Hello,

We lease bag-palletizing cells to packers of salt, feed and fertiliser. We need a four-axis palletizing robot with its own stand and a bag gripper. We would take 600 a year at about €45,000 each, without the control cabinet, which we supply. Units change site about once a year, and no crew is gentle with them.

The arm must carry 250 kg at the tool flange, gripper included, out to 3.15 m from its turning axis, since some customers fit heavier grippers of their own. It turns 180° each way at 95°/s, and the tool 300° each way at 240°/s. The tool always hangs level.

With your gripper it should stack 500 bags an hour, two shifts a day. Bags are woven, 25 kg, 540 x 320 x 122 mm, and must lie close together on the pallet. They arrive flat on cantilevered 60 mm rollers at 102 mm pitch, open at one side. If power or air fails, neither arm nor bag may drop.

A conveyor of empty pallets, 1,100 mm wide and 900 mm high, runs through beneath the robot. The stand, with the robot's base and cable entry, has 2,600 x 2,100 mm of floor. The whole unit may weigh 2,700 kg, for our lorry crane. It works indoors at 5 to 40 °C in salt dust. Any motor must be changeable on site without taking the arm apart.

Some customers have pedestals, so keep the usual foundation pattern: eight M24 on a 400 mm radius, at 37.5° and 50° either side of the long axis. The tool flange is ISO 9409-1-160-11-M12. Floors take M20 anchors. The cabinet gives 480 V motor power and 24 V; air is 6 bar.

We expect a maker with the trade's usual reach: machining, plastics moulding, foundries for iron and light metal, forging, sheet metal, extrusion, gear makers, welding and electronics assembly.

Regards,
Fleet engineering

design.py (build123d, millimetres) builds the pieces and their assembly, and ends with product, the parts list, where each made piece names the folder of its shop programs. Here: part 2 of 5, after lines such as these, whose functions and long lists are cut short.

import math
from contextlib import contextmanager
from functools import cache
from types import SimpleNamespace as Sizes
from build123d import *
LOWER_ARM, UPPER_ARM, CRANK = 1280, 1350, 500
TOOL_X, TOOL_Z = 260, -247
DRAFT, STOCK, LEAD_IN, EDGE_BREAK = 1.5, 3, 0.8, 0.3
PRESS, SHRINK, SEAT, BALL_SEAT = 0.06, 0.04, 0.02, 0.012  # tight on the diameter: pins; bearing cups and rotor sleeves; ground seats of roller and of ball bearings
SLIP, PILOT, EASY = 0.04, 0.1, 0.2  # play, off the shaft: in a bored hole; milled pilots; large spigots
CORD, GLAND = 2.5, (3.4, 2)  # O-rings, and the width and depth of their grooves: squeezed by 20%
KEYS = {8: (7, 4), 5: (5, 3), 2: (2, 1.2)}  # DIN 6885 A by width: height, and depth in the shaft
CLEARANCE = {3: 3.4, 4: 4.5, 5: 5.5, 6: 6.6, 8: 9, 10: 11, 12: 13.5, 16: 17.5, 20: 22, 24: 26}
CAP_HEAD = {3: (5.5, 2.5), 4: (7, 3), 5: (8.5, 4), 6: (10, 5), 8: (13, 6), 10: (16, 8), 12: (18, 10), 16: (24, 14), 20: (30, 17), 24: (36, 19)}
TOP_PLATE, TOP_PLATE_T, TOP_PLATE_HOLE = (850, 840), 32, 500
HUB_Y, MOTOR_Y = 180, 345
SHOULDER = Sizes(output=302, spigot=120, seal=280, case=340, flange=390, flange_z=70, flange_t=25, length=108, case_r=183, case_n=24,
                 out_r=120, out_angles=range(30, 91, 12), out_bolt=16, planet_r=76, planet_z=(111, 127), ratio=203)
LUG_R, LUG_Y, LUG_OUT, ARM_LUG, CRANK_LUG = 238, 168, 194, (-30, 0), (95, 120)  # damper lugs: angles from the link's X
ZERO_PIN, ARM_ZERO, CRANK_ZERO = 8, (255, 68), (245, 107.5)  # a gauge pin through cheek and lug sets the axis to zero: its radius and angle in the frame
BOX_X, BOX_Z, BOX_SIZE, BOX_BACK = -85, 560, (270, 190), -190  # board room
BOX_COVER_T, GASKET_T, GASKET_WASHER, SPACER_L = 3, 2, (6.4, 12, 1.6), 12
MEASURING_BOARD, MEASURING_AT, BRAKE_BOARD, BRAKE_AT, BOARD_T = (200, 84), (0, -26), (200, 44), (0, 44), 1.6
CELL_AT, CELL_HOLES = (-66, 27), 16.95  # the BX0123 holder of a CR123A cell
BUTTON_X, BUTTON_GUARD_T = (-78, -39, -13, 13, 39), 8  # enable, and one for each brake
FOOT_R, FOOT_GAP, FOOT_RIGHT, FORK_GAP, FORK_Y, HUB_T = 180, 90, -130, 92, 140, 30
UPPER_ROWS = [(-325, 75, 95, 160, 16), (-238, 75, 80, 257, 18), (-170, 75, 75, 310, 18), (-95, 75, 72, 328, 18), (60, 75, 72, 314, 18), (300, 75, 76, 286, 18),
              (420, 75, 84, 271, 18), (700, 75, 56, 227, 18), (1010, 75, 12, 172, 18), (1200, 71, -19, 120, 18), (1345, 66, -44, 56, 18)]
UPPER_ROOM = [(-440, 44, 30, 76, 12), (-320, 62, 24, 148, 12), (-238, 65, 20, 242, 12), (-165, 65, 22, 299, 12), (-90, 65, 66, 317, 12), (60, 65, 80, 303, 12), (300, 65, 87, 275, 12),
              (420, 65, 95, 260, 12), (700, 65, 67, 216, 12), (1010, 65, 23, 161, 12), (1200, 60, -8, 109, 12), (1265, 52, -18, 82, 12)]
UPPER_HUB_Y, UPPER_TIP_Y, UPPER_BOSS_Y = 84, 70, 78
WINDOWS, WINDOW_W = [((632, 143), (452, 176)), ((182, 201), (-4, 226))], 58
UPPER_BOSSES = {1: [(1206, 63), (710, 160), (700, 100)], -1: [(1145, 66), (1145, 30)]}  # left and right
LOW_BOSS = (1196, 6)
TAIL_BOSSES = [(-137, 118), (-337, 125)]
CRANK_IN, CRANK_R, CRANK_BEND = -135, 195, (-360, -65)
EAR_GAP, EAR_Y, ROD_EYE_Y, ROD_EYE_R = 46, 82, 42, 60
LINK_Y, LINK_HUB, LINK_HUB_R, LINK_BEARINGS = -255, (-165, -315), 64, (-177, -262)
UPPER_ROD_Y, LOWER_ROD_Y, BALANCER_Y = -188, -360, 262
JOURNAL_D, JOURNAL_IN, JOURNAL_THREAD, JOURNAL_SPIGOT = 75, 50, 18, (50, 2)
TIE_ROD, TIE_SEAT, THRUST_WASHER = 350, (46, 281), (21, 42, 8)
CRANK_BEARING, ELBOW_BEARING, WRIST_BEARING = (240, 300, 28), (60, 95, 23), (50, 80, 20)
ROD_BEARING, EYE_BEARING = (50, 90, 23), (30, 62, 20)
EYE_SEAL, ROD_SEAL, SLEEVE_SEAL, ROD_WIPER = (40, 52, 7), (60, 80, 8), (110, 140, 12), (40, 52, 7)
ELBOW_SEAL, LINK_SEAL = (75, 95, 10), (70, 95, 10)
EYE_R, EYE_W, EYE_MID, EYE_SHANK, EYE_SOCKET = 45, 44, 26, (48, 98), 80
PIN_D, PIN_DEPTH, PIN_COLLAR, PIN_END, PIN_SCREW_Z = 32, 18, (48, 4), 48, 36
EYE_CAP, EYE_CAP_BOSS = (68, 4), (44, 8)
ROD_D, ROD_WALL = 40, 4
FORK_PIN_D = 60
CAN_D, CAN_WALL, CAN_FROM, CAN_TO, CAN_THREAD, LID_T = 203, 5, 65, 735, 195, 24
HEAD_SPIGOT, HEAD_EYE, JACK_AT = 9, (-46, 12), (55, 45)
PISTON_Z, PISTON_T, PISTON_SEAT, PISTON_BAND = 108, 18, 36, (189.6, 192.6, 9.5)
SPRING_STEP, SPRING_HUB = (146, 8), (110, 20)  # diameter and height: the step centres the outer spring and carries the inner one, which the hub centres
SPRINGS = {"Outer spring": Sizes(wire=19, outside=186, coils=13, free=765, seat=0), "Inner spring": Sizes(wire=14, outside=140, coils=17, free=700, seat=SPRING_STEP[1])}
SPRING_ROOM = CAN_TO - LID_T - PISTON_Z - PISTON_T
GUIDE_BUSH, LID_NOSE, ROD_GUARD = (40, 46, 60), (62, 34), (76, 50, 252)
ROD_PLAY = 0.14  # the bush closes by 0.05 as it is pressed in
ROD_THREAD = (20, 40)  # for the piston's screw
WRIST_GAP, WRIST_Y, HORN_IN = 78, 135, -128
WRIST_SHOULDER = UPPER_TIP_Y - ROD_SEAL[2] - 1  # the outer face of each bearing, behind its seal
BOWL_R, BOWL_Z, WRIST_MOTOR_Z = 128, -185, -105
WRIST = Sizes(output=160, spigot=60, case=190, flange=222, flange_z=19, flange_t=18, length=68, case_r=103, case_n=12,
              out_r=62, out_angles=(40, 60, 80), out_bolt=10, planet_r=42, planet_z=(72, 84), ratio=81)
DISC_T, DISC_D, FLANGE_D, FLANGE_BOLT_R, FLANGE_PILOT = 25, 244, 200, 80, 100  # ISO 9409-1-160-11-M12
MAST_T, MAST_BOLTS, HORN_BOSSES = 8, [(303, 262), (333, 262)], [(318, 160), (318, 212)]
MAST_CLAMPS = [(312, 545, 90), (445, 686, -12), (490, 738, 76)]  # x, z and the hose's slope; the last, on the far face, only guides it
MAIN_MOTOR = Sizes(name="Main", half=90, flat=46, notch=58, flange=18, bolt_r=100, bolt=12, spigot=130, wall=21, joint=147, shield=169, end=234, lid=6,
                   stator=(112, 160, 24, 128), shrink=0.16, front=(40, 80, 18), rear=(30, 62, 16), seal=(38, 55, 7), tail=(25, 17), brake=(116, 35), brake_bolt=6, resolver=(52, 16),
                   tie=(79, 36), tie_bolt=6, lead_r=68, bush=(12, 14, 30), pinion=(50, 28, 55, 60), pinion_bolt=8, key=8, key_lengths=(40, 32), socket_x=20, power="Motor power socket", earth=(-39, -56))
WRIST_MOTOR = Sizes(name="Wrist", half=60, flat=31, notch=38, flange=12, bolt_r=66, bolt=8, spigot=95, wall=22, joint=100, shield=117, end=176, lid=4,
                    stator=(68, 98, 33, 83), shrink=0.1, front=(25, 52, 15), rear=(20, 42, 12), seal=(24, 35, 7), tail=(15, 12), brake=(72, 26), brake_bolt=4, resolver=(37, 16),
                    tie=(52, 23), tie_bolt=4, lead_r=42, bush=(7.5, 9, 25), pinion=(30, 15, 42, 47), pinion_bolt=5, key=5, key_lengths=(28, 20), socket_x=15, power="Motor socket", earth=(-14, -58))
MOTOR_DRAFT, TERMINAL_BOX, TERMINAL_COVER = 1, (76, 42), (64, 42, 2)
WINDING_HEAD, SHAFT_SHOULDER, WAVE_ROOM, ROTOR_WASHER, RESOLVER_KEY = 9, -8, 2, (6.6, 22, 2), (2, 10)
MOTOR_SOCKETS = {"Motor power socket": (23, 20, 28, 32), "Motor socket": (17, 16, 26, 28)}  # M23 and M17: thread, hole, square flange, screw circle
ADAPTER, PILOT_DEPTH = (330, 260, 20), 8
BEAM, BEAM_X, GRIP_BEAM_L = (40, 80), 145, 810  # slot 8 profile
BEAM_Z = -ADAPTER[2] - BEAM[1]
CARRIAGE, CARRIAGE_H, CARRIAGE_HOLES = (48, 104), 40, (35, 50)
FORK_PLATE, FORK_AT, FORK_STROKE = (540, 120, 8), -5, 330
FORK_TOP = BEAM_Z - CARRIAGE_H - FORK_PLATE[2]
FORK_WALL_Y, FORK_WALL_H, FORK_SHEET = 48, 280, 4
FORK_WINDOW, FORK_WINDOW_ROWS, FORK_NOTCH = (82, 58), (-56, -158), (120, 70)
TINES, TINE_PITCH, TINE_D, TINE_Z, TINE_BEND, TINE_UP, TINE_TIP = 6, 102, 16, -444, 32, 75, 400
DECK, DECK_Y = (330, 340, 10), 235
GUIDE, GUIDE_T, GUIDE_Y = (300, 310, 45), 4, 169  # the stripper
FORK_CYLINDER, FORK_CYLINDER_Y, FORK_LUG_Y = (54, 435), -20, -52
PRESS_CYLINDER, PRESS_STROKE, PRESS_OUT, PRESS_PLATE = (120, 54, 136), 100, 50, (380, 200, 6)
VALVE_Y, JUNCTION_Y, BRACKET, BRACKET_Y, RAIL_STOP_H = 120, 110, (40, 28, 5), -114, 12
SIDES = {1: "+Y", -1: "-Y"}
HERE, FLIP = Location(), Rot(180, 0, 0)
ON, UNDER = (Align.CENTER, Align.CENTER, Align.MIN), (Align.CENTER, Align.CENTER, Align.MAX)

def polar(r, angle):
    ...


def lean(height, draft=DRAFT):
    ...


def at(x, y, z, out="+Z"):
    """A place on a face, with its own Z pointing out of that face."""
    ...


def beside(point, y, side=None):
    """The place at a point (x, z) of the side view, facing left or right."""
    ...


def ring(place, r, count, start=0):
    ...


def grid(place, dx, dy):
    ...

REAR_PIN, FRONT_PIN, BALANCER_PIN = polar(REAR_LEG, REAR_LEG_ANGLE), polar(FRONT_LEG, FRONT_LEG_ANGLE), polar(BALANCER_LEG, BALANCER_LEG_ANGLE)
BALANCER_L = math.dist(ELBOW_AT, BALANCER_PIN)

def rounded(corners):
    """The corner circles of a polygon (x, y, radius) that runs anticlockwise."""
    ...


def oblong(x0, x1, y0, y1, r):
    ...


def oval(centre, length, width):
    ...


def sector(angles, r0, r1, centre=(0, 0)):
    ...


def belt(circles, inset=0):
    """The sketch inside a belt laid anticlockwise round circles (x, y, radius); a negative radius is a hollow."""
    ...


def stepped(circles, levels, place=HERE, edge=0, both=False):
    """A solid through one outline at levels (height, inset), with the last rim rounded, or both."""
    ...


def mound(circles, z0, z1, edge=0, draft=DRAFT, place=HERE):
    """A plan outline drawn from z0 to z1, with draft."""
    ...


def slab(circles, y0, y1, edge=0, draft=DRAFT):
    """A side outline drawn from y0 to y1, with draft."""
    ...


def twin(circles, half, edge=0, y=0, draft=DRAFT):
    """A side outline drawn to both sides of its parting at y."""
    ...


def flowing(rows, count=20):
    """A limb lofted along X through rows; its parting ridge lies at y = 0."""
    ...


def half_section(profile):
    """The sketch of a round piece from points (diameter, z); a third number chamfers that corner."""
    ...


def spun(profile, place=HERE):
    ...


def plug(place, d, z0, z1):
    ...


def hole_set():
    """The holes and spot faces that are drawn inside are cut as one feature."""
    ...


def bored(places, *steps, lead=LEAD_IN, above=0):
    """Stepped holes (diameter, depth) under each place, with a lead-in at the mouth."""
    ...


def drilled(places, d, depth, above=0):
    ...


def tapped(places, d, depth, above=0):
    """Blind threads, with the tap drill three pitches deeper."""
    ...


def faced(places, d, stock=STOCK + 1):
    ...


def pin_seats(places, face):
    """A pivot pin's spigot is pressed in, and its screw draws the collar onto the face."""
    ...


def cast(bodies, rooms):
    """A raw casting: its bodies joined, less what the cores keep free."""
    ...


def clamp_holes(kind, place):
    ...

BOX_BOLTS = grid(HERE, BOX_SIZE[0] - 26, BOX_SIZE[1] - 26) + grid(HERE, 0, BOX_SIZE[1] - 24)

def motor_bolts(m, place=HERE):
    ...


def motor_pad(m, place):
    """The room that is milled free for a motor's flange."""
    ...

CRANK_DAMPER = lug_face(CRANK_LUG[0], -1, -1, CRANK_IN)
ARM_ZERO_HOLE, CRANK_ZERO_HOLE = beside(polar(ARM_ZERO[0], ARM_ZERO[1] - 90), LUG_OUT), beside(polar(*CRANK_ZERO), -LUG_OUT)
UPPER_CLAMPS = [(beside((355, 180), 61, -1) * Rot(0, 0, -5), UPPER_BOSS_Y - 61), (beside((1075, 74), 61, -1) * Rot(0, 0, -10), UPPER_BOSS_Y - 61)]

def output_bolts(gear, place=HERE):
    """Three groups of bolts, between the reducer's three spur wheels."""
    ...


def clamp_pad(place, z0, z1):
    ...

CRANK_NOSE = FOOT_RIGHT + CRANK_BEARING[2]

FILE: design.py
@cache
def crank_bodies():
    x, z = CRANK_BEND
    # The drive rod pulls beside the web, so the web runs straight from the hub, and the horn's root spreads over it
    disc = slab([(0, 0, CRANK_R), (x + 15, 0, 66), (x + 15, z, 66)], CRANK_IN, -HUB_Y + 3, 8)
    horn = slab([(-CRANK, 0, 66), (x - 10, z, 63), (x + 100, z - 5, 62)], CRANK_IN, EAR_Y - 2, 8, draft=1)
    reliefs = [[(-620, -150, 5), (-385, -150, 5), (-440, -EAR_Y + 2, 40), (-620, -EAR_Y + 2, 5)], [(-185, -130, 5), (-185, 120, 5), (-400, 120, 5), (-305, 30, 90), (-290, -85, 60)]]
    horn = horn.cut(*[mound(rounded(r), -160, 90, draft=0) for r in reliefs])
    nose = slab([(0, 0, CRANK_BEARING[0] / 2 + 11)], CRANK_IN, CRANK_NOSE)
    return [disc, horn, nose, slab([(0, 0, SHOULDER.output / 2)], -170, -HUB_Y - STOCK), slab(sector(CRANK_LUG, 178, 284), CRANK_IN, -LUG_OUT, 4), twin([(-CRANK, 0, 46)], EAR_Y + STOCK)]


@cache
def crank_rooms():
    gap = twin([(-CRANK, 0, 70), (-300, 45, 30), (-300, 120, 30), (-560, 100, 30), (-600, -30, 30)], EAR_GAP, 6)
    dish = slab([(0, 0, 112)], CRANK_NOSE + 1, HUB_T - HUB_Y, draft=2)
    hollow = [twin([(-350, -66, 33)], 125, y=CRANK_IN), twin([(-372, -62, 32), (-440, -30, 32)], EAR_GAP - 2), twin([(-CRANK, -60, 40)], EAR_GAP - 2)]
    return [dish, gap, *hollow, plug(beside((-CRANK, 0), 0, 1), FORK_PIN_D - 2 * STOCK, -EAR_Y - STOCK, EAR_Y + STOCK)]


def fork_bores(point, half, face):
    for s in SIDES:
        faced([beside(point, s * half)], face)
        bored([beside(point, s * half)], (FORK_PIN_D, half - 10))


def make_crank():
    hub, d = beside((0, 0), -HUB_Y), CRANK_BEARING[0] + PRESS
    with BuildPart() as crank:
        add(cast(crank_bodies(), crank_rooms()))
        faced([hub], 304)
        bored([hub], (SHOULDER.spigot, 7))
        tapped(output_bolts(SHOULDER, hub), 16, 25)
        add(spun([(d, -CRANK_BEARING[2]), (290, -CRANK_BEARING[2]), (290, 0), (d - 2 * LEAD_IN, 0), (d, -LEAD_IN)], beside((0, 0), CRANK_NOSE, 1)), mode=Mode.SUBTRACT)
        fork_bores((-CRANK, 0), EAR_Y, 96)
        tapped([CRANK_DAMPER], 8, 16)
        bored([CRANK_ZERO_HOLE], (ZERO_PIN, 20))
    return crank.part


@cache
def upper_arm_bodies():
    hub = [(0, 0, 86), (178, -22, -86), (268, 96, 22), (-305, 150, 20), (-CRANK, 0, 68), (-382, -54, -58), (-190, -140, -146)]
    bosses = [slab([(*p, 15)], s * 58, s * UPPER_BOSS_Y, draft=2) for s in SIDES for p in UPPER_BOSSES[s] + [LOW_BOSS] * (s > 0)]
    bosses += [twin([(*p, 18)], UPPER_HUB_Y + 2, draft=2) for p in TAIL_BOSSES]
    return [flowing(UPPER_ROWS), twin(hub, UPPER_HUB_Y, 7), twin([(UPPER_ARM, 0, 62)], UPPER_TIP_Y, 3), *bosses, *[clamp_pad(p, -8, -wall) for p, wall in UPPER_CLAMPS]]


@cache
def upper_arm_rooms():
    room = flowing(UPPER_ROOM).cut(*[clamp_pad(p, -12, 0) for p, _ in UPPER_CLAMPS])
    windows = [twin([(*a, WINDOW_W / 2 + 2), (*b, WINDOW_W / 2 + 2)], 120) for a, b in WINDOWS]
    tail = twin(rounded([(-620, -110, 20), (-330, -110, 20), (-330, -10, 20), (-424, 24, 20), (-440, 170, 20), (-620, 170, 20)]), EAR_GAP + 1, 6)
    inlet = twin(rounded([(100, -30, 15), (250, -30, 15), (250, 120, 15), (50, 120, 15)]), 52, 12)
    outlet = twin(rounded([(1215, 20, 18), (1275, 20, 18), (1335, 76, 18), (1335, 180, 20), (1215, 180, 20)]), 44, 14)
    bores = [plug(beside(p, 0, 1), d, -y, y) for p, d, y in (((0, 0), 84, UPPER_HUB_Y), ((UPPER_ARM, 0), 70, UPPER_TIP_Y), ((-CRANK, 0), FORK_PIN_D - 2 * STOCK, UPPER_HUB_Y))]
    return [room, twin([(-93, 24, 24), (-130, 60, 24)], 60, 10), *windows, tail, inlet, outlet, *bores]


def make_upper_arm():
    with BuildPart() as arm:
        add(cast(upper_arm_bodies(), upper_arm_rooms()))
        with hole_set():
            for s in SIDES:
                bored([beside((0, 0), s * UPPER_HUB_Y)], (ELBOW_BEARING[1] - SHRINK, UPPER_HUB_Y - JOURNAL_IN))
                bored([beside((UPPER_ARM, 0), s * UPPER_TIP_Y)], (WRIST_BEARING[1] - SHRINK, UPPER_TIP_Y - WRIST_SHOULDER + WRIST_BEARING[2]))
                drilled([beside(p, s * UPPER_BOSS_Y) for p in UPPER_BOSSES[s]], 10, 24)  # for the user's equipment
                drilled([beside(p, s * (UPPER_HUB_Y + 2)) for p in TAIL_BOSSES[:1]], 10, 26)
                tapped([beside(TAIL_BOSSES[1], s * (UPPER_HUB_Y + 2))], 8, 10)
            tapped([beside(LOW_BOSS, UPPER_BOSS_Y)], 8, 10)
            fork_bores((-CRANK, 0), EAR_Y, 80)
            for place, wall in UPPER_CLAMPS:
                drilled(clamp_holes("Arm clamp", place), CLEARANCE[6], wall)
    return arm.part


@cache
def drive_rod_bodies():
    a, b = 130, LOWER_ARM - 130
    shank = flowing([(20, 38, -44, 44, 10), (a, 36, -40, 40, 10), (LOWER_ARM / 2, 30, -48, 48, 10), (b, 36, -40, 40, 10), (LOWER_ARM - 20, 38, -44, 44, 10)], 12)
    flutes = [slab([(a, 0, 26), (LOWER_ARM / 2, -4, 29), (b, 0, 26), (LOWER_ARM / 2, 4, 29)], s * 45, s * 14, 6, draft=14) for s in SIDES]
    return [shank.cut(*flutes), *[twin([(x, 0, ROD_EYE_R)], ROD_EYE_Y, 4) for x in (0, LOWER_ARM)]]


@cache
def drive_rod_rooms():
    return [twin([(x, 0, 37)], ROD_EYE_Y + 30) for x in (0, LOWER_ARM)]


def make_drive_rod():
    with BuildPart() as rod:
        add(cast(drive_rod_bodies(), drive_rod_rooms()))
        bored([beside((x, 0), ROD_EYE_Y) for x in (0, LOWER_ARM)], (ROD_BEARING[1], ROD_EYE_Y + ROD_BEARING[2] / 2), (ROD_SEAL[1], 2 * ROD_EYE_Y))
    return rod.part


LINK_PIVOTS = [beside(FRONT_PIN, UPPER_ROD_Y - EYE_MID, 1), beside(REAR_PIN, LOWER_ROD_Y + EYE_MID)]


@cache
def elbow_link_bodies():
    plate = twin([(0, 0, LINK_HUB_R - 4), (*FRONT_PIN, 46), (*REAR_PIN, 46)], 24, 7, LINK_Y)
    bays = [rounded([(22, 62, 20), (62, 12, 12), (372, 288, 18), (22, 252, 20)]), rounded([(-2, 62, 20), (-2, 248, 20), (-420, 160, 18), (-70, -6, 12)])]
    plate = plate.cut(*[slab(bay, LINK_Y + s * 26, LINK_Y + s * 6, 5, draft=8) for bay in bays for s in SIDES])

    def boss(point, r, y0, y1):
        return stepped([(*point, r)], [(-y0, lean(y0 - LINK_Y)), (-LINK_Y, 0), (-y1, lean(y1 - LINK_Y))], Plane.XZ.location)

    return [plate, boss((0, 0), LINK_HUB_R, *LINK_HUB), boss(FRONT_PIN, 37, UPPER_ROD_Y - EYE_MID + STOCK, LINK_Y - 27), boss(REAR_PIN, 37, LINK_Y + 27, LOWER_ROD_Y + EYE_MID - STOCK)]


@cache
def elbow_link_rooms():
    return [twin([(0, 0, 43)], 125, y=LINK_Y)]


def make_elbow_link():
    d, width = ELBOW_BEARING[1] - SHRINK, ELBOW_BEARING[2]
    with BuildPart() as link:
        add(cast(elbow_link_bodies(), elbow_link_rooms()))
        bored([beside((0, 0), LINK_HUB[0], 1)], (d, LINK_HUB[0] - LINK_BEARINGS[0] + width))
        bored([beside((0, 0), LINK_HUB[1])], (d, LINK_BEARINGS[1] - LINK_HUB[1]))
        pin_seats(LINK_PIVOTS, 80)
    return link.part


# ================================================================ pivots
BEARING_Z = EYE_MID - EYE_BEARING[2] / 2
EYE_FACE = Pos(0, 0, EYE_W / 2)
TIE_THREAD = at(0, 0, JOURNAL_SPIGOT[1], "-Z")
LINK_NUT_Y = ELBOW_BEARING[2] - LINK_BEARINGS[1]


def pin_nose(z):
    """The end of an overhung pin whose boss face lies at z: seal land, bearing seat and M30 x 1.5."""
    seat, end = EYE_BEARING[0], z + BEARING_Z + EYE_BEARING[2] - 1
    return [(EYE_SEAL[0], z + PIN_COLLAR[1]), (EYE_SEAL[0], z + BEARING_Z, LEAD_IN), (seat + SEAT, z + BEARING_Z), (seat + SEAT, end - 1), (seat, end), (seat, z + PIN_END, 1)]


def make_pivot_pin():
    """Its screw holds it in, and keeps the collar on the boss up to a moment of 600 N m."""
    hole, (collar, t) = CLEARANCE[12], PIN_COLLAR
    with BuildPart() as pin:
        revolve(half_section([(hole, -PIN_DEPTH), (PIN_D + SHRINK, -PIN_DEPTH, 1), (PIN_D + SHRINK, 0), (collar, 0), (collar, t, 0.5), *pin_nose(0), (19, PIN_END), (19, PIN_SCREW_Z), (hole, PIN_SCREW_Z)]), Axis.Z)
    return pin.part


def journal_root():
    """The spigot in the distance sleeve, the bearing's seat, the seat in the fork, and M75 x 2 for the ring nut."""
    (spigot, start), seat, shoulder = JOURNAL_SPIGOT, ELBOW_BEARING[0] + SEAT, JOURNAL_IN + ELBOW_BEARING[2]
    return [(spigot - SLIP, start, 2), (spigot - SLIP, JOURNAL_IN + 1), (seat, JOURNAL_IN + 1, 1), (seat, shoulder), (JOURNAL_D + PRESS, shoulder, 1), (JOURNAL_D + PRESS, FORK_Y - 3),
            (JOURNAL_D, FORK_Y - 1), (JOURNAL_D, FORK_Y + JOURNAL_THREAD, 1.5)]


def make_left_journal():
    boss = BALANCER_Y - EYE_MID
    with BuildPart() as journal:
        revolve(half_section([(0, JOURNAL_SPIGOT[1]), *journal_root(), (56, FORK_Y + JOURNAL_THREAD), (56, boss - 4), *pin_nose(boss), (0, boss + PIN_END)]), Axis.Z)
        tapped([TIE_THREAD], 20, 40)
    return journal.part


def make_right_journal():
    """Beyond the fork: the seal's land, the seat of the link's two bearings, and M60 x 2 for the nut that sets them."""
    d, shoulder, end = ELBOW_BEARING[0], -LINK_BEARINGS[0], LINK_NUT_Y + 19
    with BuildPart() as journal:
        revolve(half_section([(CLEARANCE[20], JOURNAL_SPIGOT[1]), *journal_root(), (LINK_SEAL[0], FORK_Y + JOURNAL_THREAD), (LINK_SEAL[0], shoulder, LEAD_IN), (d + SEAT, shoulder),
                              (d + SEAT, LINK_NUT_Y - 3), (d, LINK_NUT_Y - 2), (d, end, 1.5), (TIE_SEAT[0], end), TIE_SEAT, (CLEARANCE[20], TIE_SEAT[1])]), Axis.Z)
    return journal.part


def make_distance_sleeve():
    """The tie rod clamps both journals and both cones on it; its length is matched to give the elbow's bearings their preload."""
    bore, half = JOURNAL_SPIGOT[0], JOURNAL_IN
    with BuildPart() as sleeve:
        revolve(half_section([(bore, -half, 1), (80, -half, 4), (80, half, 4), (bore, half, 1)]), Axis.Z)
    return sleeve.part


def make_thrust_washer():
    with BuildPart() as washer:
        with BuildSketch():
            Circle(THRUST_WASHER[1] / 2)
            Circle(THRUST_WASHER[0] / 2, mode=Mode.SUBTRACT)
        extrude(amount=THRUST_WASHER[2])
    return washer.part


def pressed_cap(bore, depth, rim, height):
    with BuildPart() as cap:
        d = bore + PRESS
        revolve(half_section([(0, height), (rim, height, 1.5), (rim, 0), (d, 0), (d, -depth, LEAD_IN), (bore - 7, -depth), (bore - 7, height - 3), (0, height - 3)]), Axis.Z)
    return cap.part


def make_eye_cap():
    """Its skirt holds the bearing's outer ring against the eye's shoulder; the bearing is greased through the plugged hole."""
    d, top = EYE_CAP_BOSS
    with BuildPart() as cap:
        add(pressed_cap(EYE_BEARING[1], (EYE_W - EYE_BEARING[2]) / 2, *EYE_CAP))
        revolve(half_section([(0, EYE_CAP[1]), (d, EYE_CAP[1]), (d, top, 2), (0, top)]), Axis.Z)
        drilled([Pos(0, 0, top)], 6, top)
    return cap.part


def make_link_cap():
    return pressed_cap(ELBOW_BEARING[1] - SHRINK, 12, 112, 6)


def fork_pin(half, gap, shoulder, head):
    """Is pressed into the left ear; the cup, which floats in the right ear, draws the bearings against its shoulder."""
    land, d, seat, end = FORK_PIN_D - SLIP, FORK_PIN_D + PRESS, ROD_BEARING[0] + SEAT, 32 - half
    with BuildPart() as pin:
        revolve(half_section([(0, end), (seat, end, 1), (seat, shoulder), (land, shoulder, LEAD_IN), (land, gap), (d, gap + 2), (d, half), (head, half), (head, half + 5, 1.5), (0, half + 5)]), Axis.Z)
        tapped([at(0, 0, end, "-Z")], 16, 30)
        if half == EAR_Y:
            tapped([Pos(0, 0, half + 5)], 16, 20)  # for the puller
    return pin.part


def fork_cup(half, shoulder, head):
    d, bore, floor = FORK_PIN_D - SLIP, ROD_BEARING[0] + 0.1, half - 30
    with BuildPart() as cup:
        revolve(half_section([(bore, shoulder, 0.5), (d, shoulder, LEAD_IN), (d, half + 0.5), (head, half + 0.5), (head, half + 5, 1.5), (26, half + 5), (26, half - 14),
                              (CLEARANCE[16], half - 14), (CLEARANCE[16], floor), (bore, floor)]), Axis.Z)
    return cup.part


def make_rod_pin():
    return fork_pin(EAR_Y, EAR_GAP, ROD_BEARING[2] / 2, 70)


def make_rod_cup():
    return fork_cup(EAR_Y, ROD_BEARING[2] / 2, 70)


def make_wrist_shaft():
    return fork_pin(WRIST_Y, WRIST_GAP, WRIST_SHOULDER, 84)


def make_wrist_cup():
    return fork_cup(WRIST_Y, WRIST_SHOULDER, 84)


def make_bearing_retainer():
    d, length = ROD_BEARING[1] + PRESS, ROD_EYE_Y - ROD_BEARING[2] / 2
    with BuildPart() as retainer:
        revolve(half_section([(ROD_SEAL[1], 0), (d, 0, LEAD_IN), (d, length), (ROD_SEAL[1], length, 0.5)]), Axis.Z)
    return retainer.part


def eye_bores():
    bored([EYE_FACE], (EYE_BEARING[1], (EYE_W + EYE_BEARING[2]) / 2), (EYE_SEAL[1], EYE_W))


@cache
def rod_eye_bodies():
    d, end = EYE_SHANK
    eye = stepped([(0, 0, EYE_R)], [(-EYE_W / 2, 0.6), (0, 0), (EYE_W / 2, 0.6)], edge=5, both=True)
    return [eye, spun([(0, 30), (32, 30), (34, 48), (d, 66), (d, end + 2), (0, end + 3)], at(0, 0, 0, "+X"))]


@cache
def rod_eye_rooms():
    return [stepped([(0, 0, EYE_SEAL[1] / 2 - 2.5)], [(-45, 1.2), (0, 0), (45, 1.2)])]


def make_rod_eye():
    end = at(EYE_SHANK[1], 0, 0, "+X")
    with BuildPart() as eye:
        add(cast(rod_eye_bodies(), rod_eye_rooms()))
        eye_bores()
        faced([end], 60)
        bored([end], (ROD_D + 0.2, EYE_SHANK[1] - EYE_SOCKET))
    return eye.part


def rod_tube(centres):
    with BuildPart() as tube:
        with BuildSketch():
            Circle(ROD_D / 2)
            Circle(ROD_D / 2 - ROD_WALL, mode=Mode.SUBTRACT)
        extrude(amount=centres - 2 * EYE_SOCKET)
    return tube.part


def make_lower_rod_tube():
    return rod_tube(LOWER_ARM)


def make_upper_rod_tube():
    return rod_tube(UPPER_ARM)


# ================================================================ balancer
CAN_BORE = CAN_D - 2 * CAN_WALL
JACK_THREADS = [at(CAN_FROM + HEAD_SPIGOT, s * JACK_AT[0], s * JACK_AT[1], "+X") for s in SIDES]  # two M12 screws push the piston here, to fit or take off the balancer free of load
LID_HOLES, BREATHER, BUSH_GREASER = ring(Pos(0, 0, LID_T), 60, 2), Pos(0, 44, LID_T), at(LID_NOSE[0] / 2, 0, LID_T + 21, "+X")
PISTON_VENT = FLIP * Pos(40, 0, 0)


@cache
def balancer_head_bodies():
    ear = stepped([(HEAD_EYE[0], 0, 16), (0, 0, 50), (56, -62, 8), (56, 62, 8), (0, 0, 50)], [(-EYE_W / 2, 0.6), (0, 0), (EYE_W / 2, 0.6)], edge=5, both=True)
    wedge = stepped(oblong(CAN_FROM - 13, CAN_FROM + 14, -120, 120, 5), [(-105, 2.5), (0, 0), (105, 2.5)])
    return [ear, plug(at(0, 0, 0, "+X"), CAN_D, 40, 90) & wedge]


def make_balancer_head():
    spigot, end = CAN_BORE - 0.4, CAN_FROM + HEAD_SPIGOT
    with BuildPart() as head:
        add(cast(balancer_head_bodies(), rod_eye_rooms()))
        eye_bores()
        add(spun([(0, end), (spigot, end, LEAD_IN), (spigot, CAN_FROM), (220, CAN_FROM), (220, 90), (0, 90)], at(0, 0, 0, "+X")), mode=Mode.SUBTRACT)
        drilled([EYE_FACE * Pos(HEAD_EYE[0], 0, 0)], HEAD_EYE[1], EYE_W)  # for the lifting shackle
        drilled(JACK_THREADS, 12, 24)
    return head.part


def make_balancer_tube():
    start = CAN_TO - LID_T - 4
    with BuildPart() as tube:
        revolve(half_section([(CAN_BORE, CAN_FROM), (CAN_D, CAN_FROM), (CAN_D, CAN_TO, 0.5), (CAN_THREAD, CAN_TO), (CAN_THREAD, start), (CAN_BORE, start)]), Axis.Z)
    return tube.part


def make_balancer_lid():
    """Screws into the tube, M195 x 2; both springs stand on it. The room between bush and wiper is filled with grease."""
    (step, rise), (hub, height), (nose, length) = SPRING_STEP, SPRING_HUB, LID_NOSE
    end, seat = LID_T + length, LID_T + length - ROD_WIPER[2]
    with BuildPart() as lid:
        revolve(half_section([(GUIDE_BUSH[1], -height, LEAD_IN), (hub, -height, 3), (hub, -rise), (step, -rise, 1), (step, 0), (CAN_THREAD, 0, 1.5), (CAN_THREAD, LID_T, 1.5), (nose, LID_T), (nose, end, 1),
                              (ROD_WIPER[1], end, 0.5), (ROD_WIPER[1], seat), (GUIDE_BUSH[1], seat)]), Axis.Z)
        drilled(LID_HOLES, 12, 14)  # for the pin spanner
        drilled([BREATHER], 5, LID_T + height)
        drilled([BUSH_GREASER], 6, 12)
    return lid.part

def make_guide_bush():
    bore, d, length = GUIDE_BUSH
    with BuildPart() as bush:
        revolve(half_section([(bore, 0, 0.5), (d + PRESS, 0, LEAD_IN), (d + PRESS, length, LEAD_IN), (bore, length, 0.5)]), Axis.Z)
    return bush.part


def make_piston():
    """A guide band in its rim keeps it off the tube."""
    (step, rise), (root, _, width), d, top = SPRING_STEP, PISTON_BAND, CAN_BORE - 1.4, PISTON_SEAT + 12
    low, high = (PISTON_T - width - EASY) / 2, (PISTON_T + width + EASY) / 2
    with BuildPart() as piston:
        revolve(half_section([(CLEARANCE[20], 21), (33, 21), (33, 0), (d, 0, 1), (d, low), (root, low), (root, high), (d, high), (d, PISTON_T, 1), (step, PISTON_T), (step, PISTON_T + rise, 1),
                              (SPRING_HUB[0], PISTON_T + rise), (SPRING_HUB[0], top, 8), (ROD_D, top, LEAD_IN), (ROD_D, PISTON_SEAT), (CLEARANCE[20], PISTON_SEAT)]), Axis.Z)
        drilled([PISTON_VENT], 8, top)
    return piston.part


PISTON_ROD_L = round(BALANCER_L - EYE_SOCKET - PISTON_Z - PISTON_SEAT)


def make_piston_rod():
    d = ROD_D - ROD_PLAY
    with BuildPart() as rod:
        revolve(half_section([(0, 0), (d, 0), (d, PISTON_ROD_L), (0, PISTON_ROD_L)]), Axis.Z)
        tapped([FLIP], *ROD_THREAD)
    return rod.part


GUARD_HUB = EYE_SHANK[1] + 10
GUARD_SCREW = at(ROD_GUARD[0] / 2, 0, GUARD_HUB + 12.5, "+X")


def make_rod_guard():
    d, start, end = ROD_GUARD
    hub, bore = GUARD_HUB, ROD_D
    with BuildPart() as guard:
        revolve(half_section([(d - 8, start), (d, start, 1), (d, end, 1), (d - 8, end), (d - 8, hub + 25), (bore, hub + 25), (bore, hub, LEAD_IN), (d - 8, hub)]), Axis.Z)
        drilled([GUARD_SCREW], 8, 30)
    return guard.part


def coil(name):
    # Its closed ends are ground flat, and it is shot-peened and preset
    s = SPRINGS[name]
    with BuildPart() as spring:
        Cylinder(s.outside / 2, SPRING_ROOM - 2 * s.seat, align=ON)
        Cylinder(s.outside / 2 - s.wire, SPRING_ROOM, align=ON, mode=Mode.SUBTRACT)
    return spring.part


def make_outer_spring():
    return coil("Outer spring")


def make_inner_spring():
    """Coiled left-hand, inside the right-hand outer spring, so that their coils cannot interlock."""
    return coil("Inner spring")


# ================================================================ wrist
BOWL_UNDER = at(TOOL_X, 0, BOWL_Z, "-Z")
WRIST_MOTOR_SEAT = Pos(TOOL_X, 0, WRIST_MOTOR_Z) * Rot(0, 0, 180)
WRIST_PIVOT = beside(FRONT_PIN, UPPER_ROD_Y + EYE_MID)
MAST_SEATS = [beside(p, HORN_IN, 1) for p in MAST_BOLTS]
WRIST_CLAMP = at(150, 106, -176, "-Z") * Rot(0, 0, -35)


@cache
def wrist_housing_bodies():
    bowl = spun([(0, BOWL_Z - STOCK), (2 * BOWL_R - 16, BOWL_Z - STOCK), (2 * BOWL_R, BOWL_Z + 14), (2 * BOWL_R, -122), (2 * BOWL_R - 30, -109), (0, -108)], Pos(TOOL_X, 0, 0) * Rot(0, 0, 180))
    arm = [(0, 0, 50), (168, -138, 36), (285, -148, 31)]
    outer = UPPER_ROD_Y + EYE_MID
    horn = [(*FRONT_PIN, 52), (50, 60, -70), (75, -50, 30), (185, -135, 38), (312, -143, 33)]
    bodies = [bowl, *[slab(arm, s * WRIST_GAP, s * (WRIST_Y - 2), 9) for s in SIDES], *[slab([(0, 0, 44)], s * 110, s * (WRIST_Y + STOCK)) for s in SIDES]]
    recess = slab(rounded([(150, -30, 25), (205, -135, 25), (315, -140, 25), (362, 240, 16), (310, 225, 16)]), outer - 1, outer + 12, 5, draft=20)
    bodies += [slab(horn, HORN_IN, outer + 2, 12) - recess, slab([(*FRONT_PIN, 38)], -140, outer - STOCK)]
    web = rounded([(HORN_IN - 14, -160, 8), (-66, -160, 8), (-72, -95, 30), (HORN_IN + 8, 240, 8), (HORN_IN - 14, 240, 8)])
    for x, slope in ((341, 7), (190, 24)):  # ribs up the horn's two edges
        bodies += [stepped(web, [(0, 0), (16, 0)], at(x, 0, 0, "+X") * Rot(slope, 0, 0), 5, both=True)]
    bodies += [mound(oblong(-63, 63, -63, 63, 16), -8, STOCK, place=WRIST_MOTOR_SEAT), slab([(150, -135, 24), (200, -140, 30)], -100, 100, draft=0)]
    bodies += [slab([(*p, 17)], HORN_IN - 5, HORN_IN + 3) for p in HORN_BOSSES]
    bodies += [mound(oblong(-14, 14, -23, 23, 5), -30, 0, draft=0, place=WRIST_CLAMP)]
    return bodies


@cache
def wrist_housing_rooms():
    bore = WRIST.case - 2 * STOCK - 2
    pockets = [slab([(58, -48, 22), (128, -104, 18)], s * (WRIST_GAP - 3), y, 6) for s, y in ((1, 108), (-1, -120))]
    return [spun([(0, -230), (bore, -230), (bore, -128, 8), (50, -128), (50, -80), (0, -80)], Pos(TOOL_X, 0, 0)), *pockets, slab(oblong(166, 222, -151, -129, 9), 112, -134, draft=0),
            plug(beside((0, 0), 0, 1), FORK_PIN_D - 2 * STOCK, -WRIST_Y - STOCK, WRIST_Y + STOCK)]


WRIST_PLUGS = [beside((TOOL_X - 15, -142), WRIST_Y - 4), Pos(TOOL_X + 82, 0, -110)]  # oil level
HORN_THREADS = [beside(p, HORN_IN + 3, 1) for p in HORN_BOSSES]
BOWL_ZERO, DISC_ZERO = at(TOOL_X + BOWL_R, 0, -160, "+X"), at(-DISC_D / 2, 0, 14.5, "-X")  # a gauge with two pins sets axis 4 to zero


def make_wrist_housing():
    with BuildPart() as housing:
        add(cast(wrist_housing_bodies(), wrist_housing_rooms()))
        split(bisect_by=Plane.XY.offset(BOWL_Z))
        bored([BOWL_UNDER], (WRIST.case, 12 + GLAND[1]))
        tapped(ring(BOWL_UNDER, WRIST.case_r, WRIST.case_n, 15), 8, 16)
        add(motor_pad(WRIST_MOTOR, WRIST_MOTOR_SEAT), mode=Mode.SUBTRACT)
        with hole_set():
            bored([WRIST_MOTOR_SEAT], (WRIST_MOTOR.spigot, 8))
            tapped(motor_bolts(WRIST_MOTOR, WRIST_MOTOR_SEAT), 8, 15)
            fork_bores((0, 0), WRIST_Y, 92)
            pin_seats([WRIST_PIVOT], 80)
            tapped(HORN_THREADS, 8, 12)
            bored([BOWL_ZERO], (ZERO_PIN, 14))
            drilled(MAST_SEATS, 8, 40)
            faced(WRIST_PLUGS, 26, 16)
            bored(WRIST_PLUGS, (16, 15), (14.5, 60), lead=0)
            tapped(clamp_holes("Pair clamp", WRIST_CLAMP), 6, 15)
    return housing.part


FLANGE_DOWEL, *FLANGE_THREADS = ring(FLIP, FLANGE_BOLT_R, 12)
FLANGE_BOLTS = FLANGE_THREADS[::2]  # those that the bag gripper takes


def make_turning_disc():
    with BuildPart() as disc:
        revolve(half_section([(0, PILOT_DEPTH), (FLANGE_PILOT, PILOT_DEPTH), (FLANGE_PILOT, 0, LEAD_IN), (FLANGE_D, 0, 1), (FLANGE_D, 4), (DISC_D, 4, 2), (DISC_D, DISC_T, 2),
                              (WRIST.spigot, DISC_T, LEAD_IN), (WRIST.spigot, DISC_T - 7), (0, DISC_T - 7)]), Axis.Z)
        drilled(FLANGE_THREADS, 12, DISC_T)
        bored([FLANGE_DOWEL], (12, DISC_T))
        bored([DISC_ZERO], (ZERO_PIN, 14))
        drilled([FLIP], 30, DISC_T)  # for the gear's drain plug
        bored(output_bolts(WRIST, FLIP), (17.5, 11), (CLEARANCE[WRIST.out_bolt], DISC_T), lead=0)
    return disc.part


HOSE_CLAMPS = [(kind, Pos(x, z, 0) * Rot(0, 0, a) * face) for (x, z, a), (kind, face) in zip(MAST_CLAMPS, [("Hose clamp", FLIP)] * 2 + [("Hose guide", Pos(0, 0, MAST_T))])]


def make_hose_mast():
    corners = [(288, 240, 8), (348, 240, 8), (348, 272, 8), (331, 280, 8), (331, 320, 30), (348, 350, 30), (348, 575, 30), (460, 648, 20), (526, 726, 8), (526, 754, 8), (456, 754, 12), (276, 596, 40), (276, 500, 30), (288, 470, 30)]
    with BuildPart() as mast:
        extrude(belt(rounded(corners)), MAST_T, dir=(0, 0, 1))
        drilled([Pos(*p, MAST_T) for p in MAST_BOLTS], CLEARANCE[8], MAST_T)
        drilled([p for kind, place in HOSE_CLAMPS for p in clamp_holes(kind, place)], CLEARANCE[6], MAST_T)
    return mast.part


# ================================================================ servo motors
def motor_outline(m, box=False):
    """A square with a flute down each corner, for the flange screws."""
    step = m.half - (m.notch - m.flat) + 2
    corner = [(m.half, m.flat, 6), (step, m.notch, 4), (m.notch, m.notch, m.bolt - 1), (m.notch, step, 4), (m.flat, m.half, 6)]
    corners = [(x * c - y * s, x * s + y * c, r) for c, s in ((1, 0), (0, 1), (-1, 0), (0, -1)) for x, y, r in corner]
    if box:
        corners[14:16] = [(-m.notch, -m.half - TERMINAL_BOX[1], 6), (m.notch, -m.half - TERMINAL_BOX[1], 6)]
        del corners[16], corners[13]
    return rounded(corners)


def tie_bolts(m, z):
    return grid(Pos(0, 0, z), 2 * m.tie[0], 2 * m.tie[1])


def brake_bolts(m, z):
    return ring(Pos(0, 0, z), m.brake[0] / 2 - m.brake_bolt - 1, 3, 90)


def motor_earth(m):
    """The earth screw's seat: beside the brake of a main motor, in the terminal box of the wrist motor."""
    return Pos(*m.earth, m.shield + (26 if m is WRIST_MOTOR else STOCK))


def lead_hole(m):
    return Pos(m.lead_r, 0, m.shield + STOCK)


def key_seats(m):
    """Floor, width and length of the shaft's keyways: for the input gear, the brake's hub and the resolver's rotor."""
    gear, brake = m.key_lengths
    keys = [(m.pinion[1], (SHAFT_SHOULDER + 1 - m.pinion[2]) / 2, m.key, gear), (m.tail[0], m.joint + m.rear[2] + 2 + brake / 2, m.key, brake),
            (m.tail[1], m.shield + m.brake[1] + m.resolver[1] / 2, *RESOLVER_KEY)]
    return [(at(0, d / 2 - KEYS[width][1], z, "+Y") * Rot(0, 0, 90), width, length) for d, z, width, length in keys]


def parallel_key(width, length):
    return mound(oval((0, 0), length, width), 0, KEYS[width][0], draft=0)


def motor_sockets(m):
    """Power and signal: under the rear housing of a main motor, under the terminal box of the wrist motor."""
    if m is WRIST_MOTOR:
        places = [at(s * m.socket_x, -m.half - 18, m.shield + 10, "-Z") for s in SIDES]
    else:
        places = [rear_side(m, s * m.socket_x, -m.half, 17) for s in SIDES]
    return list(zip((m.power, "Motor socket"), places))


def rear_side(m, x, y, depth):
    """A place on a drafted side of the rear housing, so far from the lid."""
    return at(x, y + lean(depth + STOCK, MOTOR_DRAFT), m.end - depth, "-Y") * Rot(MOTOR_DRAFT, 0, 0)


def socket_screws(kind, place=HERE):
    return ring(place, MOTOR_SOCKETS[kind][3] / 2, 4, 45)


TERMINAL_SEAT = rear_side(WRIST_MOTOR, 0, -WRIST_MOTOR.half - TERMINAL_BOX[1], 24)
TERMINAL_SCREWS, TERMINAL_WINDOW = grid(HERE, TERMINAL_COVER[0] - 10, TERMINAL_COVER[1] - 10), TERMINAL_SEAT * Pos(0, 5, 0)


def motor_housing_bodies(m):
    square = oblong(-m.half, m.half, -m.half, m.half, m.bolt + 2)
    return [mound(square, -6 - STOCK, m.flange + 1, draft=MOTOR_DRAFT), stepped(motor_outline(m), [(0, 0.7), (m.joint + STOCK, 0.7 + lean(m.joint, MOTOR_DRAFT))])]


def motor_housing_rooms(m):
    """The front winding head lies round the bearing's hub."""
    d, small, hub, floor = m.stator[1] - 2 * STOCK, m.seal[1] - 2 * STOCK, m.front[1] + 20, m.stator[2] - WINDING_HEAD - 3
    return [spun([(0, -34), (small - 2, -34), (small, -6 - STOCK), (small, m.wall), (hub, m.wall), (hub + 6, floor), (d - 2, floor, 3), (d, m.joint + STOCK), (d - 3, m.joint + 40), (0, m.joint + 40)])]


def motor_housing(m):
    with BuildPart() as housing:
        add(cast(motor_housing_bodies(m), motor_housing_rooms(m)))
        spigot = m.spigot - PILOT
        revolve(half_section([(0, -6), (spigot, -6, LEAD_IN), (spigot, 0), (300, 0), (300, -12), (0, -12)]), Axis.Z, mode=Mode.SUBTRACT)
        faced([Pos(0, 0, m.joint)], 300)
        bored([Pos(0, 0, m.joint)], (m.stator[1], m.joint - m.stator[2]))
        bored([Pos(0, 0, m.wall)], m.front[1:])
        bored([at(0, 0, -6, "-Z")], (m.seal[1], m.wall))
        bored(motor_bolts(m, Pos(0, 0, m.flange + 1)), (CAP_HEAD[m.bolt][0] + 1, 1), (CLEARANCE[m.bolt], m.flange + 1), lead=0)
        tapped(tie_bolts(m, m.joint), m.tie_bolt, 3 * m.tie_bolt + 2)
    return housing.part


def motor_rear_bodies(m):
    bodies = [mound(motor_outline(m), m.end + STOCK, m.joint - 5 - STOCK, draft=MOTOR_DRAFT)]
    if m is WRIST_MOTOR:
        bodies += [mound(oblong(-TERMINAL_BOX[0] / 2, TERMINAL_BOX[0] / 2, -m.half - TERMINAL_BOX[1], -m.half + 9, 6), m.end + STOCK, m.shield + 10, draft=MOTOR_DRAFT)]
    return bodies


def motor_rear_rooms(m):
    room = mound([(0, 0, m.stator[1] / 2)], m.end + STOCK, m.shield + STOCK, draft=MOTOR_DRAFT)
    return [room] + [mound(oblong(-30, 30, -m.half - 32, -20, 6), m.end + STOCK, motor_earth(m).position.Z)] * (m is WRIST_MOTOR)


def motor_rear(m):
    """The rear bearing shield, with the room for brake, resolver and terminals."""
    with BuildPart() as rear:
        add(cast(motor_rear_bodies(m), motor_rear_rooms(m)))
        spigot, nose = m.stator[1] - PILOT, m.joint - 5
        revolve(half_section([(0, nose), (spigot, nose, LEAD_IN), (spigot, m.joint), (300, m.joint), (300, nose - 6), (0, nose - 6)]), Axis.Z, mode=Mode.SUBTRACT)
        faced([Pos(0, 0, m.end)], 300)
        bored([at(0, 0, nose, "-Z")], (m.rear[1], m.rear[2] + 5 + WAVE_ROOM), (m.rear[1] - 9, 40))
        faced([Pos(0, 0, m.shield)], m.brake[0])  # centres the brake, which centres the resolver
        tapped(brake_bolts(m, m.shield), m.brake_bolt, 2.5 * m.brake_bolt)
        drilled([lead_hole(m)], m.bush[1], 40)
        tapped([motor_earth(m)], 6, 11)
        drilled(tie_bolts(m, m.end), CLEARANCE[m.tie_bolt + 2], m.end)
        for kind, place in motor_sockets(m):
            drilled([place], MOTOR_SOCKETS[kind][1], 24)
            tapped(socket_screws(kind, place), 3, 7)
        if m is WRIST_MOTOR:
            drilled([TERMINAL_WINDOW], 24, 14)
            tapped([TERMINAL_SEAT * p for p in TERMINAL_SCREWS], 3, 7)
    return rear.part


def motor_lid(m):
    with BuildPart() as lid:
        extrude(belt(motor_outline(m, m is WRIST_MOTOR)), m.lid, dir=(0, 0, 1))
        drilled(tie_bolts(m, m.lid), CLEARANCE[m.tie_bolt], m.lid)
    return lid.part


def motor_shaft(m):
    """From the front: input gear, seal land, bearing, rotor, bearing, brake hub and resolver. Gear and hub are tight and keyed; a screw at each end clamps what sits there."""
    front, core, rear = m.front[0] + BALL_SEAT, m.front[0] + 8 + SHRINK, m.rear[0] + BALL_SEAT
    drive, hub, sensor = m.pinion[1] + SEAT, m.tail[0] + SEAT, m.tail[1] - SEAT
    nose, seat, back, brake = 1 - m.pinion[2], m.wall - m.front[2], m.joint + m.rear[2] - 0.5, m.shield + m.brake[1] - 0.5
    end = m.shield + m.brake[1] + m.resolver[1]
    with BuildPart() as shaft:
        revolve(half_section([(0, nose), (drive, nose, 0.5), (drive, SHAFT_SHOULDER), (m.seal[0], SHAFT_SHOULDER, LEAD_IN), (m.seal[0], seat - 1), (front, seat), (front, m.wall),
                              (core, m.wall, LEAD_IN), (core, m.joint, LEAD_IN), (rear, m.joint), (rear, back, 0.5), (hub, back), (hub, brake, 0.5), (sensor, brake), (sensor, end, 0.5), (0, end)]), Axis.Z)
        add([floor * parallel_key(*size) for floor, *size in key_seats(m)], mode=Mode.SUBTRACT)
        tapped([at(0, 0, nose, "-Z")], m.pinion_bolt, 2.25 * m.pinion_bolt)
        tapped([Pos(0, 0, end)], 6, 12)
    return shaft.part


def make_main_motor_housing():
    return motor_housing(MAIN_MOTOR)


def make_main_motor_rear():
    return motor_rear(MAIN_MOTOR)


def make_main_motor_lid():
    return motor_lid(MAIN_MOTOR)


def make_main_motor_shaft():
    return motor_shaft(MAIN_MOTOR)


def make_wrist_motor_housing():
    return motor_housing(WRIST_MOTOR)


def make_wrist_motor_rear():
    return motor_rear(WRIST_MOTOR)


def make_wrist_motor_lid():
    return motor_lid(WRIST_MOTOR)


def make_wrist_motor_shaft():
    return motor_shaft(WRIST_MOTOR)


def make_terminal_cover():
    with BuildPart() as cover:
        with BuildSketch():
            RectangleRounded(*TERMINAL_COVER[:2], 4)
            with Locations(TERMINAL_SCREWS):
                Circle(CLEARANCE[3] / 2, mode=Mode.SUBTRACT)
        extrude(amount=TERMINAL_COVER[2])
    return cover.part


# ================================================================ boards and their cover
LINK_NETS = ["+24V", "GND", "LINK_A", "LINK_B", "PTC0", "PTC4", "BRAKE", "+24VB", "0VB", "0VB", None, None]
BRAKE_NETS = ["BRAKE", "+24VB", "0VB", "0VB", "BRAKE1", "BRAKE2", "BRAKE3", "BRAKE4"]


def motor_nets(axis):
    """Resolver, thermistor (the four lie in series) and brake."""
    return ["EXC", "GND", f"SIN{axis}", "GND", f"COS{axis}", "GND", f"PTC{axis - 1}", f"PTC{axis}", f"BRAKE{axis}", "0VB"]


def board_holes(size, place=HERE):
    return grid(place, size[0] - 10, size[1] - 10) + grid(place, 0, size[1] - 10)


def bare_board(size, holes=()):
    with BuildPart() as board:
        Box(*size, BOARD_T, align=ON)
        drilled([*board_holes(size, Pos(0, 0, BOARD_T)), *holes], 3.2, BOARD_T)
    return board.part


def make_measuring_board():
    return bare_board(MEASURING_BOARD, grid(Pos(*CELL_AT, BOARD_T), CELL_HOLES, 0))


def make_brake_board():
    return bare_board(BRAKE_BOARD)


BOARD_POSTS = board_holes(MEASURING_BOARD, Pos(*MEASURING_AT)) + board_holes(BRAKE_BOARD, Pos(*BRAKE_AT))


def make_board_cover():
    with BuildPart() as cover:
        with BuildSketch():
            RectangleRounded(BOX_SIZE[0] - 6, BOX_SIZE[1] - 6, 10)
            with Locations(BOX_BOLTS):
                Circle(CLEARANCE[6] / 2, mode=Mode.SUBTRACT)
            with Locations(BOARD_POSTS):
                Circle(CLEARANCE[3] / 2, mode=Mode.SUBTRACT)
            with Locations([(x, BRAKE_AT[1]) for x in BUTTON_X]):
                Circle(6, mode=Mode.SUBTRACT)
        extrude(amount=BOX_COVER_T)
    return cover.part


def make_button_guard():
    """The buttons lie below its face, so that nothing that leans on the cover works them."""
    with BuildPart() as guard:
        with BuildSketch():
            RectangleRounded(BRAKE_BOARD[0] + 4, BRAKE_BOARD[1] + 4, 6)
            with Locations([(x, 0) for x in BUTTON_X]):
                Circle(9.5, mode=Mode.SUBTRACT)
        extrude(amount=BUTTON_GUARD_T)
        drilled(board_holes(BRAKE_BOARD, FLIP), CLEARANCE[3], BUTTON_GUARD_T)
    return guard.part


def make_cover_gasket():
    """The cover's screws clamp on steel washers that lie in its holes, so it is squeezed by 20%."""
    with BuildPart() as gasket:
        with BuildSketch():
            RectangleRounded(BOX_SIZE[0] - 6, BOX_SIZE[1] - 6, 10)
            RectangleRounded(BOX_SIZE[0] - 46, BOX_SIZE[1] - 44, 10, mode=Mode.SUBTRACT)
            with Locations(BOX_BOLTS):
                Circle(GASKET_WASHER[1] / 2, mode=Mode.SUBTRACT)
        extrude(amount=GASKET_T)
    return gasket.part


# ================================================================ gripper
ADAPTER_BOLTS = grid(HERE, 2 * BEAM_X, 200)
BRACKET_THREADS = grid(Pos(0, BRACKET_Y, 0), 2 * BEAM_X - BEAM[0] - BRACKET[0], 0)
DECK_BOLTS = grid(HERE, 2 * BEAM_X, 180)
GUIDE_BOLTS = [Pos(x, 22 - GUIDE_Y, 0) for x in (-114, -38, 38, 114)]
CYLINDER_BOLTS = grid(HERE, 36, 200)
PRESS_BOLTS, PRESS_PLATE_BOLTS = grid(HERE, 100, 34), grid(HERE, 0, 76)
TINE_X = [(k - (TINES - 1) / 2) * TINE_PITCH for k in range(TINES)]
CYLINDER_Z = BEAM_Z + FORK_CYLINDER[0] / 2


def make_adapter_plate():
    with BuildPart() as plate:
        with BuildSketch():
            RectangleRounded(*ADAPTER[:2], 10)
            Circle(40, mode=Mode.SUBTRACT)
        extrude(amount=-ADAPTER[2])
        bored([HERE], (FLANGE_PILOT, PILOT_DEPTH))
        drilled([p * FLIP for p in FLANGE_BOLTS], CLEARANCE[12], ADAPTER[2])
        bored([FLANGE_DOWEL * FLIP], (12, ADAPTER[2]))
        drilled(BRACKET_THREADS, 6, ADAPTER[2])
        drilled(ADAPTER_BOLTS, CLEARANCE[8], ADAPTER[2])
    return plate.part


def make_centring_ring():
    d, length = FLANGE_PILOT - SLIP, 2 * PILOT_DEPTH - 0.5
    with BuildPart() as pilot:
        revolve(half_section([(84, 0), (d, 0, LEAD_IN), (d, length, LEAD_IN), (84, length)]), Axis.Z)
    return pilot.part


def beam_section():
    """Outline and hollows of the 40 x 80 profile, with six 8 mm slots."""
    flank = [(5, 12.5), (10, 7), (10, 4), (4.1, 4), (4.1, EDGE_BREAK), (4.1 + EDGE_BREAK, 0)]
    slot = [(-u, v) for u, v in flank[::-1]] + flank
    outline = []
    for (c, s), half, depth, slots in (((1, 0), 20, 40, [0]), ((0, 1), 40, 20, [-20, 20]), ((-1, 0), 20, 40, [0]), ((0, -1), 40, 20, [-20, 20])):
        side = [(2 - half, 0), *[(m + u, v) for m in slots for u, v in slot], (half - 2, 0)]
        outline += [(u * c - (v - depth) * s, u * s + (v - depth) * c) for u, v in side]
    cores = [[(polar(3.4, 30 * k)[0], y + polar(3.4, 30 * k)[1]) for k in range(12)] for y in (-20, 20)]
    return outline, [*cores, [(-17, -7), (-10, -7), (-4, -13), (4, -13), (10, -7), (17, -7), (17, 7), (10, 7), (4, 13), (-4, 13), (-10, 7), (-17, 7)]]


def make_gripper_beam():
    outline, hollows = beam_section()
    with BuildPart() as beam:
        with BuildSketch():
            Polygon(*outline, align=None)
            for hollow in hollows:
                Polygon(*hollow, align=None, mode=Mode.SUBTRACT)
        extrude(amount=GRIP_BEAM_L / 2, both=True)
    return beam.part


def make_deck_plate():
    with BuildPart() as plate:
        with BuildSketch():
            RectangleRounded(*DECK[:2], 8)
        extrude(amount=-DECK[2])
        drilled(DECK_BOLTS, CLEARANCE[8], DECK[2])
        drilled(CYLINDER_BOLTS + PRESS_BOLTS, CLEARANCE[6], DECK[2])
        drilled(GUIDE_BOLTS, 6, DECK[2])
    return plate.part


GUIDE_WINDOW = (170, 70, 125)  # width, height, and its middle under the deck


def make_bag_guide():
    """Strips the bag off the tines as the fork draws back."""
    width, height, flange = GUIDE
    with BuildPart() as guide:
        corners = [(0, -height, 0), (GUIDE_T, -height, 0), (GUIDE_T, -GUIDE_T, 4), (flange, -GUIDE_T, 0), (flange, 0, 0), (0, 0, 4 + GUIDE_T)]
        extrude(Plane.YZ * Pos(-GUIDE_Y, 0) * belt(rounded(corners)), width / 2, both=True)
        with BuildSketch(Plane.XZ), Locations((0, -GUIDE_WINDOW[2])):
            SlotOverall(*GUIDE_WINDOW[:2])
        extrude(amount=GUIDE_Y, mode=Mode.SUBTRACT)
        drilled(GUIDE_BOLTS, CLEARANCE[6], GUIDE_T)
    return guide.part


def make_press_plate():
    with BuildPart() as plate:
        with BuildSketch():
            RectangleRounded(*PRESS_PLATE[:2], 30)
            with Locations(PRESS_PLATE_BOLTS):
                Circle(3, mode=Mode.SUBTRACT)
        extrude(amount=-PRESS_PLATE[2])
    return plate.part


CARRIAGE_BOLTS = [p for s in SIDES for p in grid(Pos(s * BEAM_X, 0, 0), *CARRIAGE_HOLES)]


def make_fork_plate():
    with BuildPart() as plate:
        with BuildSketch():
            RectangleRounded(*FORK_PLATE[:2], 4)
            with Locations(CARRIAGE_BOLTS):
                Circle(CLEARANCE[6] / 2, mode=Mode.SUBTRACT)
        extrude(amount=FORK_PLATE[2])
    return plate.part


def make_fork_wall():
    with BuildPart() as wall:
        with BuildSketch():
            Rectangle(FORK_PLATE[0], FORK_WALL_H, align=(Align.CENTER, Align.MAX))
            with Locations([(0, y) for y in FORK_WINDOW_ROWS]), GridLocations(TINE_PITCH, 0, TINES - 1, 1):
                SlotOverall(*FORK_WINDOW, rotation=90, mode=Mode.SUBTRACT)
            with Locations((0, -FORK_WALL_H)):
                with GridLocations(TINE_PITCH, 0, TINES - 1, 1):
                    SlotOverall(*FORK_NOTCH, rotation=90, mode=Mode.SUBTRACT)
                with GridLocations(TINE_PITCH, 0, TINES, 1):
                    Rectangle(40, 32, mode=Mode.SUBTRACT)  # the tines' bends pass under it
        extrude(amount=FORK_SHEET)
    return wall.part


def make_fork_rib():
    tine_top = TINE_Z + TINE_UP - FORK_TOP
    with BuildPart() as rib:
        with BuildSketch():
            Polygon((0, 0), (-110, 0), (-28, 16 - FORK_WALL_H), (-TINE_D, 16 - FORK_WALL_H), (-TINE_D, tine_top), (0, tine_top), align=None)
            for x, y, d in ((-48, -50, 64), (-36, -122, 46), (-27, -178, 30)):
                with Locations((x, y)):
                    Circle(d / 2, mode=Mode.SUBTRACT)
        extrude(amount=FORK_SHEET)
    return rib.part


TINE_L = TINE_TIP - FORK_WALL_Y + TINE_D / 2


def make_tine():
    with BuildPart() as tine:
        with BuildLine(Plane.YZ):
            FilletPolyline((0, TINE_UP), (0, 0), (TINE_L, 0), radius=TINE_BEND)
        with BuildSketch(Plane.XY.offset(TINE_UP)):
            Circle(TINE_D / 2)
        sweep()
    return tine.part


def make_fork_lug():
    height = CYLINDER_Z - FORK_TOP - FORK_PLATE[2]
    with BuildPart() as lug:
        extrude(belt([(-45, -height, 0), (45, -height, 0), (0, 0, 20)]), FORK_PLATE[2], dir=(0, 0, 1))
        drilled([FLIP], CLEARANCE[12], FORK_PLATE[2])
    return lug.part


# ================================================================ bought parts
def turned(profile):
    with BuildPart() as part:
        revolve(half_section(profile), Axis.Z)
    return part.part


def plain_ring(bore, d, width):
    return turned([(bore, 0), (d, 0), (d, width), (bore, width)])


def hexagon(across, z0, z1, mode=Mode.ADD):
    extrude(Face(Wire.make_polygon([(*polar(across / math.sqrt(3), 60 * k), z0) for k in range(6)])), z1 - z0, dir=(0, 0, 1), mode=mode)


def cap_screw(d, length):
    head, key = CAP_HEAD[d]
    with BuildPart() as screw:
        revolve(half_section([(0, -length), (d, -length, min(0.6, d / 10)), (d, 0), (head, 0), (head, d, d / 10), (0, d)]), Axis.Z)
        hexagon(key, 0.45 * d, d, Mode.SUBTRACT)
    return screw.part


def earth_screw():
    with BuildPart() as screw:
        add([Pos(0, 0, 0.7) * cap_screw(6, 10), plug(HERE, 11, 0, 0.7)])
    return screw.part


def hex_nut(d, across, height):
    with BuildPart() as nut:
        hexagon(across, 0, height)
        drilled([FLIP], d, height)
    return nut.part


def ring_nut(bore, d, width):
    with BuildPart() as nut:
        revolve(half_section([(bore, 0), (d, 0, 3), (d, width), (bore, width)]), Axis.Z)
        with PolarLocations(d / 2, 4):
            Box(5, 6, width, align=ON, mode=Mode.SUBTRACT)
    return nut.part


def dowel(d, length):
    return turned([(0, 0), (d, 0, 1), (d, length, 1), (0, length)])


def diamond_pin():
    """Locates across the line between the two pins only."""
    with BuildPart() as pin:
        add(turned([(0, 0), (16 + SHRINK, 0, 1), (16 + SHRINK, TOP_PLATE_T), (16, TOP_PLATE_T), (16, 50, 1), (0, 50)]))
        with BuildSketch(Plane.XY.offset(TOP_PLATE_T)):
            Circle(9)
            Polygon((7, 0), (0, 12), (-7, 0), (0, -12), align=None, mode=Mode.SUBTRACT)
        extrude(amount=20, mode=Mode.SUBTRACT)
    return pin.part


def collar_bush(bore, d, length, collar):
    return turned([(bore, -length), (d + PRESS, -length), (d + PRESS, 0), (d + collar, 0), (d + collar, collar / 2), (bore, collar / 2, collar / 3)])


def bearing_ring(size, outer, taper=0):
    """One ring of a rolling bearing; the inner one carries the rollers, drawn as a crown."""
    bore, d, width = size
    across = lambda f: bore + (d - bore) * f
    if outer:
        return turned([(across(0.6), 0), (d, 0, 0.5), (d, width, 0.5), (across(0.6), width), (across(0.6), 0.8 * width + 0.02), (across(0.76 + taper) + 0.04, 0.7 * width + 0.02),
                       (across(0.76 - taper) + 0.04, 0.3 * width - 0.02), (across(0.6), 0.2 * width - 0.02)])
    return turned([(bore, 0, 0.5), (across(0.36), 0), (across(0.36), 0.2 * width), (across(0.6), 0.2 * width), (across(0.76 - taper), 0.3 * width), (across(0.76 + taper), 0.7 * width),
                   (across(0.6), 0.8 * width), (across(0.36), 0.8 * width), (across(0.36), width), (bore, width, 0.5)])


def lip_seal(bore, d, width):
    """As sold, with its open side up: the lip is smaller than its shaft, and the rubber rim larger than its seat."""
    lip, rim = bore - 0.6, d + 0.3
    return turned([(bore + 3, 0), (rim, 0), (rim, width), (d - 3, width), (d - 3, 2), (bore + 6, 2), (bore + 4, width - 1), (lip, width - 1), (lip, width - 3)])


def o_ring(d):
    """It lies in a face groove, or between a spigot's end and the floor of its seat."""
    with BuildPart() as seal:
        with Locations((0, 0, GLAND[1] / 2)):
            Torus((d - CORD) / 2, CORD / 2)
    return seal.part
